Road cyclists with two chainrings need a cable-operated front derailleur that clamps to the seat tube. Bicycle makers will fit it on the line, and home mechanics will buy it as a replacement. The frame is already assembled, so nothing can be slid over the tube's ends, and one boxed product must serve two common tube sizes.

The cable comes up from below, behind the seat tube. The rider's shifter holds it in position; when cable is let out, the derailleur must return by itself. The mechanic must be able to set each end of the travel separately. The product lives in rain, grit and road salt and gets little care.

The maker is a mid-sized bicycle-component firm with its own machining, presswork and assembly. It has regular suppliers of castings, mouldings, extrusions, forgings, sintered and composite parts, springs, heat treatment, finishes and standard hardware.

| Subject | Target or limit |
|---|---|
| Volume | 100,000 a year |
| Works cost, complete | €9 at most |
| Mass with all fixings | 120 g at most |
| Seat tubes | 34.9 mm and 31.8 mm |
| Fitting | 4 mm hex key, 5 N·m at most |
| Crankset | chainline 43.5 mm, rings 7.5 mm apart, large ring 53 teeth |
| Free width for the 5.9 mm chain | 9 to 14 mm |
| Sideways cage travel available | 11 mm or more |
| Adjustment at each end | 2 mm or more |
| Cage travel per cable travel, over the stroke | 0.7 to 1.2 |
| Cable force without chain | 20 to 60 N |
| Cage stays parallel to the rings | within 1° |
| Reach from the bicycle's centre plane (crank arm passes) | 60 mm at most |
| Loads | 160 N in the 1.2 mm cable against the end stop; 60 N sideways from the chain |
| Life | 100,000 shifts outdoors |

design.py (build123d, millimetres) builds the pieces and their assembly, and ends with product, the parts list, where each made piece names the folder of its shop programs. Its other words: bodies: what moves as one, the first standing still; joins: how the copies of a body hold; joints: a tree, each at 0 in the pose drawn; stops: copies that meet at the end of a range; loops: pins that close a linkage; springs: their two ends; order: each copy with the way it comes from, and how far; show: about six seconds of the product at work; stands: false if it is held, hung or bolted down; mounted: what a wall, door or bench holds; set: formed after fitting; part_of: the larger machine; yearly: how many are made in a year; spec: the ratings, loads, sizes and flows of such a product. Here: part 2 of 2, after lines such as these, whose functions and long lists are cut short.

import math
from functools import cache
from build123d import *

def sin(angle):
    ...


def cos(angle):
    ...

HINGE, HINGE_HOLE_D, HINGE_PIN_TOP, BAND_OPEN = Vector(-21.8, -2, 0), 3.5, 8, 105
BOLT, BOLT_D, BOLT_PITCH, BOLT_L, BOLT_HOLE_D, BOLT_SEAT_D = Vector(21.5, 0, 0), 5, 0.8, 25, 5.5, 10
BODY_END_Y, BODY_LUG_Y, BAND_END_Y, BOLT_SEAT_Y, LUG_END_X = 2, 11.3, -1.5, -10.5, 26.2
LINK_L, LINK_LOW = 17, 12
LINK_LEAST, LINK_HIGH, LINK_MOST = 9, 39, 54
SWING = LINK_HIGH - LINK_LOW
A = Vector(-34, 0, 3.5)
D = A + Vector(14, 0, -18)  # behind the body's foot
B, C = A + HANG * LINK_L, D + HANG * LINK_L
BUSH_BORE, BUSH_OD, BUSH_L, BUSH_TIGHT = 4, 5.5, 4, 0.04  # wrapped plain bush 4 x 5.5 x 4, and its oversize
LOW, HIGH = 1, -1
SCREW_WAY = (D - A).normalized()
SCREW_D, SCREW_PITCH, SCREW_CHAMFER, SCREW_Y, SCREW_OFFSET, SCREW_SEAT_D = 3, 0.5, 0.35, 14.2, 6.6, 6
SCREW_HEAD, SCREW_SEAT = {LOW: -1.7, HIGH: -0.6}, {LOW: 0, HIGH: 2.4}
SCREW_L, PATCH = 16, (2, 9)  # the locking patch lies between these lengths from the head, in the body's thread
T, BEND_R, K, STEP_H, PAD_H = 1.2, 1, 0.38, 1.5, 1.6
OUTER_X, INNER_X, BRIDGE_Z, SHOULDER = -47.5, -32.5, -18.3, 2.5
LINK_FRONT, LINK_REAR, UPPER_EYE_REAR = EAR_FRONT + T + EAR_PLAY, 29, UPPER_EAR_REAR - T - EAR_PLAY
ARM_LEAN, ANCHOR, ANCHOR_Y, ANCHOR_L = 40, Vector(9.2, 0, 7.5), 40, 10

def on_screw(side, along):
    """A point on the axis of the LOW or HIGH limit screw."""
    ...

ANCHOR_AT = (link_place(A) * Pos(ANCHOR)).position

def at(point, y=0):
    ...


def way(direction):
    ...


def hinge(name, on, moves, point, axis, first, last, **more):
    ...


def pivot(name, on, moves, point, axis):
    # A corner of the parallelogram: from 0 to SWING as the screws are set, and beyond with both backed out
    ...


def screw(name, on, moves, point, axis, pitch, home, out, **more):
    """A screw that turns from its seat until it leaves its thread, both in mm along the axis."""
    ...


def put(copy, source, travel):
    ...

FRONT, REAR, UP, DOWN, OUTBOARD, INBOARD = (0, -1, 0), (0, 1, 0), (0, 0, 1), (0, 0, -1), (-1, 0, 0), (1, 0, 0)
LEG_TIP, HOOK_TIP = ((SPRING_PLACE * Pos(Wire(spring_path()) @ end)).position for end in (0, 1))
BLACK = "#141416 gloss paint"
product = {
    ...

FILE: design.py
    "pieces": {
        "Body": {"folder": "body", "material": "aluminium 6061-T6", "finish": BLACK},
        "Band": {"folder": "band", "material": "aluminium 6061-T6", "finish": BLACK},
        "Outer link": {"folder": "outer_link", "material": "aluminium 6061-T6", "finish": BLACK},
        "Inner link": {"folder": "inner_link", "material": "aluminium 6061-T6", "finish": BLACK},
        "Cage": {"folder": "cage", "material": "steel DC01", "finish": "chrome"},  # case-hardened all over
        "Hinge pin": {"folder": "hinge_pin", "material": "stainless steel 420", "finish": "stainless steel"},
        "Pivot pin": {"folder": "pivot_pin", "material": "stainless steel 420", "finish": "stainless steel"},
        "Upper rivet": {"folder": "upper_rivet", "material": "stainless steel 304", "finish": "stainless steel", "set": True},
        "Lower rivet": {"folder": "lower_rivet", "material": "stainless steel 304", "finish": "stainless steel", "set": True},
        "Tail rivet": {"folder": "tail_rivet", "material": "stainless steel 304", "finish": "stainless steel", "set": True},
        "Spring sleeve": {"folder": "spring_sleeve", "material": "acetal (POM)", "finish": "black plastic"},
        "Return spring": {"folder": "return_spring", "material": "stainless spring steel 301", "finish": "blackened steel"},  # black oxide
        "Shim": {"folder": "shim", "material": "PA6", "finish": "black plastic"},
        "Cable washer": {"folder": "cable_washer", "material": "stainless steel 304", "finish": "stainless steel"},
        "Bush": {"bought": "wrapped composite bush 4 x 5.5 x 4", "material": "mild steel strip with sintered bronze and PTFE lining",
                 "finish": "tin-plated steel", "grams": 0.34},
        "Clamp bolt": {"bought": f"ISO4762 M{BOLT_D}x{BOLT_L}", "finish": "stainless steel"},
        "Anchor bolt": {"bought": f"ISO4762 M{BOLT_D}x{ANCHOR_L}", "finish": "stainless steel"},
        "Clamp washer": {"bought": "small washer ISO 7092 M5", "material": "stainless steel 304", "finish": "stainless steel", "grams": 0.33},
        "Limit screw": {"bought": f"ISO7045 M{SCREW_D}x{SCREW_L} with nylon locking patch {PATCH[0]} to {PATCH[1]} mm under the head",
                        "finish": "stainless steel"},
    },
    "bodies": {  # the clamp washer and the sleeve are free to turn where they sit
        "frame": ["Body-1", "Hinge pin-1", "Shim-1", "Bush-1", "Bush-2", "Pivot pin-2"],
        "band": ["Band-1", "Shim-2"],
        "clamp bolt": ["Clamp bolt-1", "Clamp washer-1"],
        "outer link": ["Outer link-1", "Pivot pin-1", "Bush-3", "Bush-4", "Cable washer-1"],
        "anchor bolt": ["Anchor bolt-1"],
        "inner link": ["Inner link-1", "Bush-5", "Bush-6", "Bush-7"],
        "cage": ["Cage-1", "Upper rivet-1", "Lower rivet-1", "Spring sleeve-1", "Tail rivet-1"],
        "low screw": ["Limit screw-1"],
        "high screw": ["Limit screw-2"],
    },
    "joins": [
        *([f"Bush-{n}", eye, "press"] for n, eye in enumerate(["Body-1"] * 2 + ["Outer link-1"] * 2 + ["Inner link-1"] * 3, 1)),
        ["Hinge pin-1", "Body-1", "press"], ["Pivot pin-1", "Outer link-1", "press"], ["Pivot pin-2", "Body-1", "press"],
        ["Upper rivet-1", "Cage-1", "stake"], ["Lower rivet-1", "Cage-1", "stake"], ["Tail rivet-1", "Cage-1", "stake"],
        ["Shim-1", "Body-1", "snap"], ["Shim-2", "Band-1", "snap"],
    ],
    "joints": [
        pivot("shift", "frame", "outer link", A, REAR),
        pivot("inner pivot", "frame", "inner link", D, REAR),
        pivot("cage pivot", "outer link", "cage", B, FRONT),
        hinge("open", "frame", "band", at(HINGE), DOWN, 0, BAND_OPEN, after={"clamp": 360 * BOLT_L / BOLT_PITCH}, holds_by="hand"),
        screw("clamp", "frame", "clamp bolt", at(BOLT, BODY_END_Y), FRONT, BOLT_PITCH, 0, BOLT_L),
        screw("anchor", "outer link", "anchor bolt", at(ANCHOR_AT, ANCHOR_Y), REAR, BOLT_PITCH, 0, ANCHOR_L),
        screw("low limit", "frame", "low screw", at(on_screw(LOW, SCREW_SEAT[LOW])), -SCREW_WAY, SCREW_PITCH,
              SCREW_HEAD[LOW] - SCREW_SEAT[LOW], SCREW_L, after={"shift": SWING / 2}),  # turned in, it pushes the link round itself
        screw("high limit", "frame", "high screw", at(on_screw(HIGH, SCREW_SEAT[HIGH])), -SCREW_WAY, SCREW_PITCH,
              SCREW_HEAD[HIGH] - SCREW_SEAT[HIGH], SCREW_L),
    ],
    "loops": [{"between": ["cage", "inner link"], "at": at(C, LINK_FRONT + BUSH_L / 2), "axis": way(REAR)}],
    "stops": [
        {"joint": "shift", "at": LINK_LEAST - LINK_LOW, "between": ["Inner link-1", "Limit screw-1"]},
        {"joint": "shift", "at": LINK_MOST - LINK_LOW, "between": ["Inner link-1", "Limit screw-2"]},
        {"joint": "open", "at": BAND_OPEN, "between": ["Band-1", "Body-1"]},
    ],
    "springs": [{"copy": "Return spring-1", "from": ["cage", at(LEG_TIP)], "to": ["inner link", at(HOOK_TIP)]}],
    "order": [
        {"put": ["Body-1"]}, put("Bush-1", FRONT, 20), put("Bush-2", REAR, 15),
        put("Shim-1", FRONT, 30), {"group": "band", "steps": [{"put": ["Band-1"]}, put("Shim-2", REAR, 30)]},
        put("@band", FRONT, 20), put("Hinge pin-1", UP, 25),
        {"group": "inner", "steps": [{"put": ["Inner link-1"]}, put("Bush-5", FRONT, 12), put("Bush-6", REAR, 10), put("Bush-7", FRONT, 10)]},
        put("@inner", REAR, 25), put("Pivot pin-2", REAR, 25),
        {"group": "outer", "steps": [{"put": ["Outer link-1"]}, put("Bush-3", FRONT, 10), put("Bush-4", REAR, 20)]},
        put("@outer", OUTBOARD, 25), put("Pivot pin-1", REAR, 30),
        put("Return spring-1", REAR, 25), put("Spring sleeve-1", REAR, 25),
        put("Cage-1", (-cos(30), 0, -sin(30)), 35),  # it winds the spring up as it comes in
        put("Upper rivet-1", FRONT, 40), put("Lower rivet-1", REAR, 30), put("Tail rivet-1", OUTBOARD, 20),
        put("Limit screw-1", -SCREW_WAY, 30), put("Limit screw-2", -SCREW_WAY, 30),
        put("Cable washer-1", REAR, 10), put("Anchor bolt-1", REAR, 15), put("Clamp washer-1", FRONT, 15), put("Clamp bolt-1", FRONT, 35),
    ],
    "show": [{"move": {"shift": SWING}, "seconds": 1.7}, {"move": {"shift": 0}, "seconds": 1.3}] * 2,
    "spec": {
        # the hand pulls through the bicycle's shifter and cable
        "work": [{"drive": "shift", "by": "hand", "out": "inner pivot", "travel": LINK_MOST - LINK_LEAST}],
        "loads": [{"on": "Cage-1", "newtons": 60, "way": way(INBOARD), "at": at((INNER_X - PAD_H, 9, -44))},  # the chain against the inner plate
                  {"joint": "shift", "newton_metres": 2.5}],  # 160 N in the cable, against the high stop
        "grams": 105,
    },
    "stands": False, "mounted": ["Body-1"], "part_of": "bicycle",
}
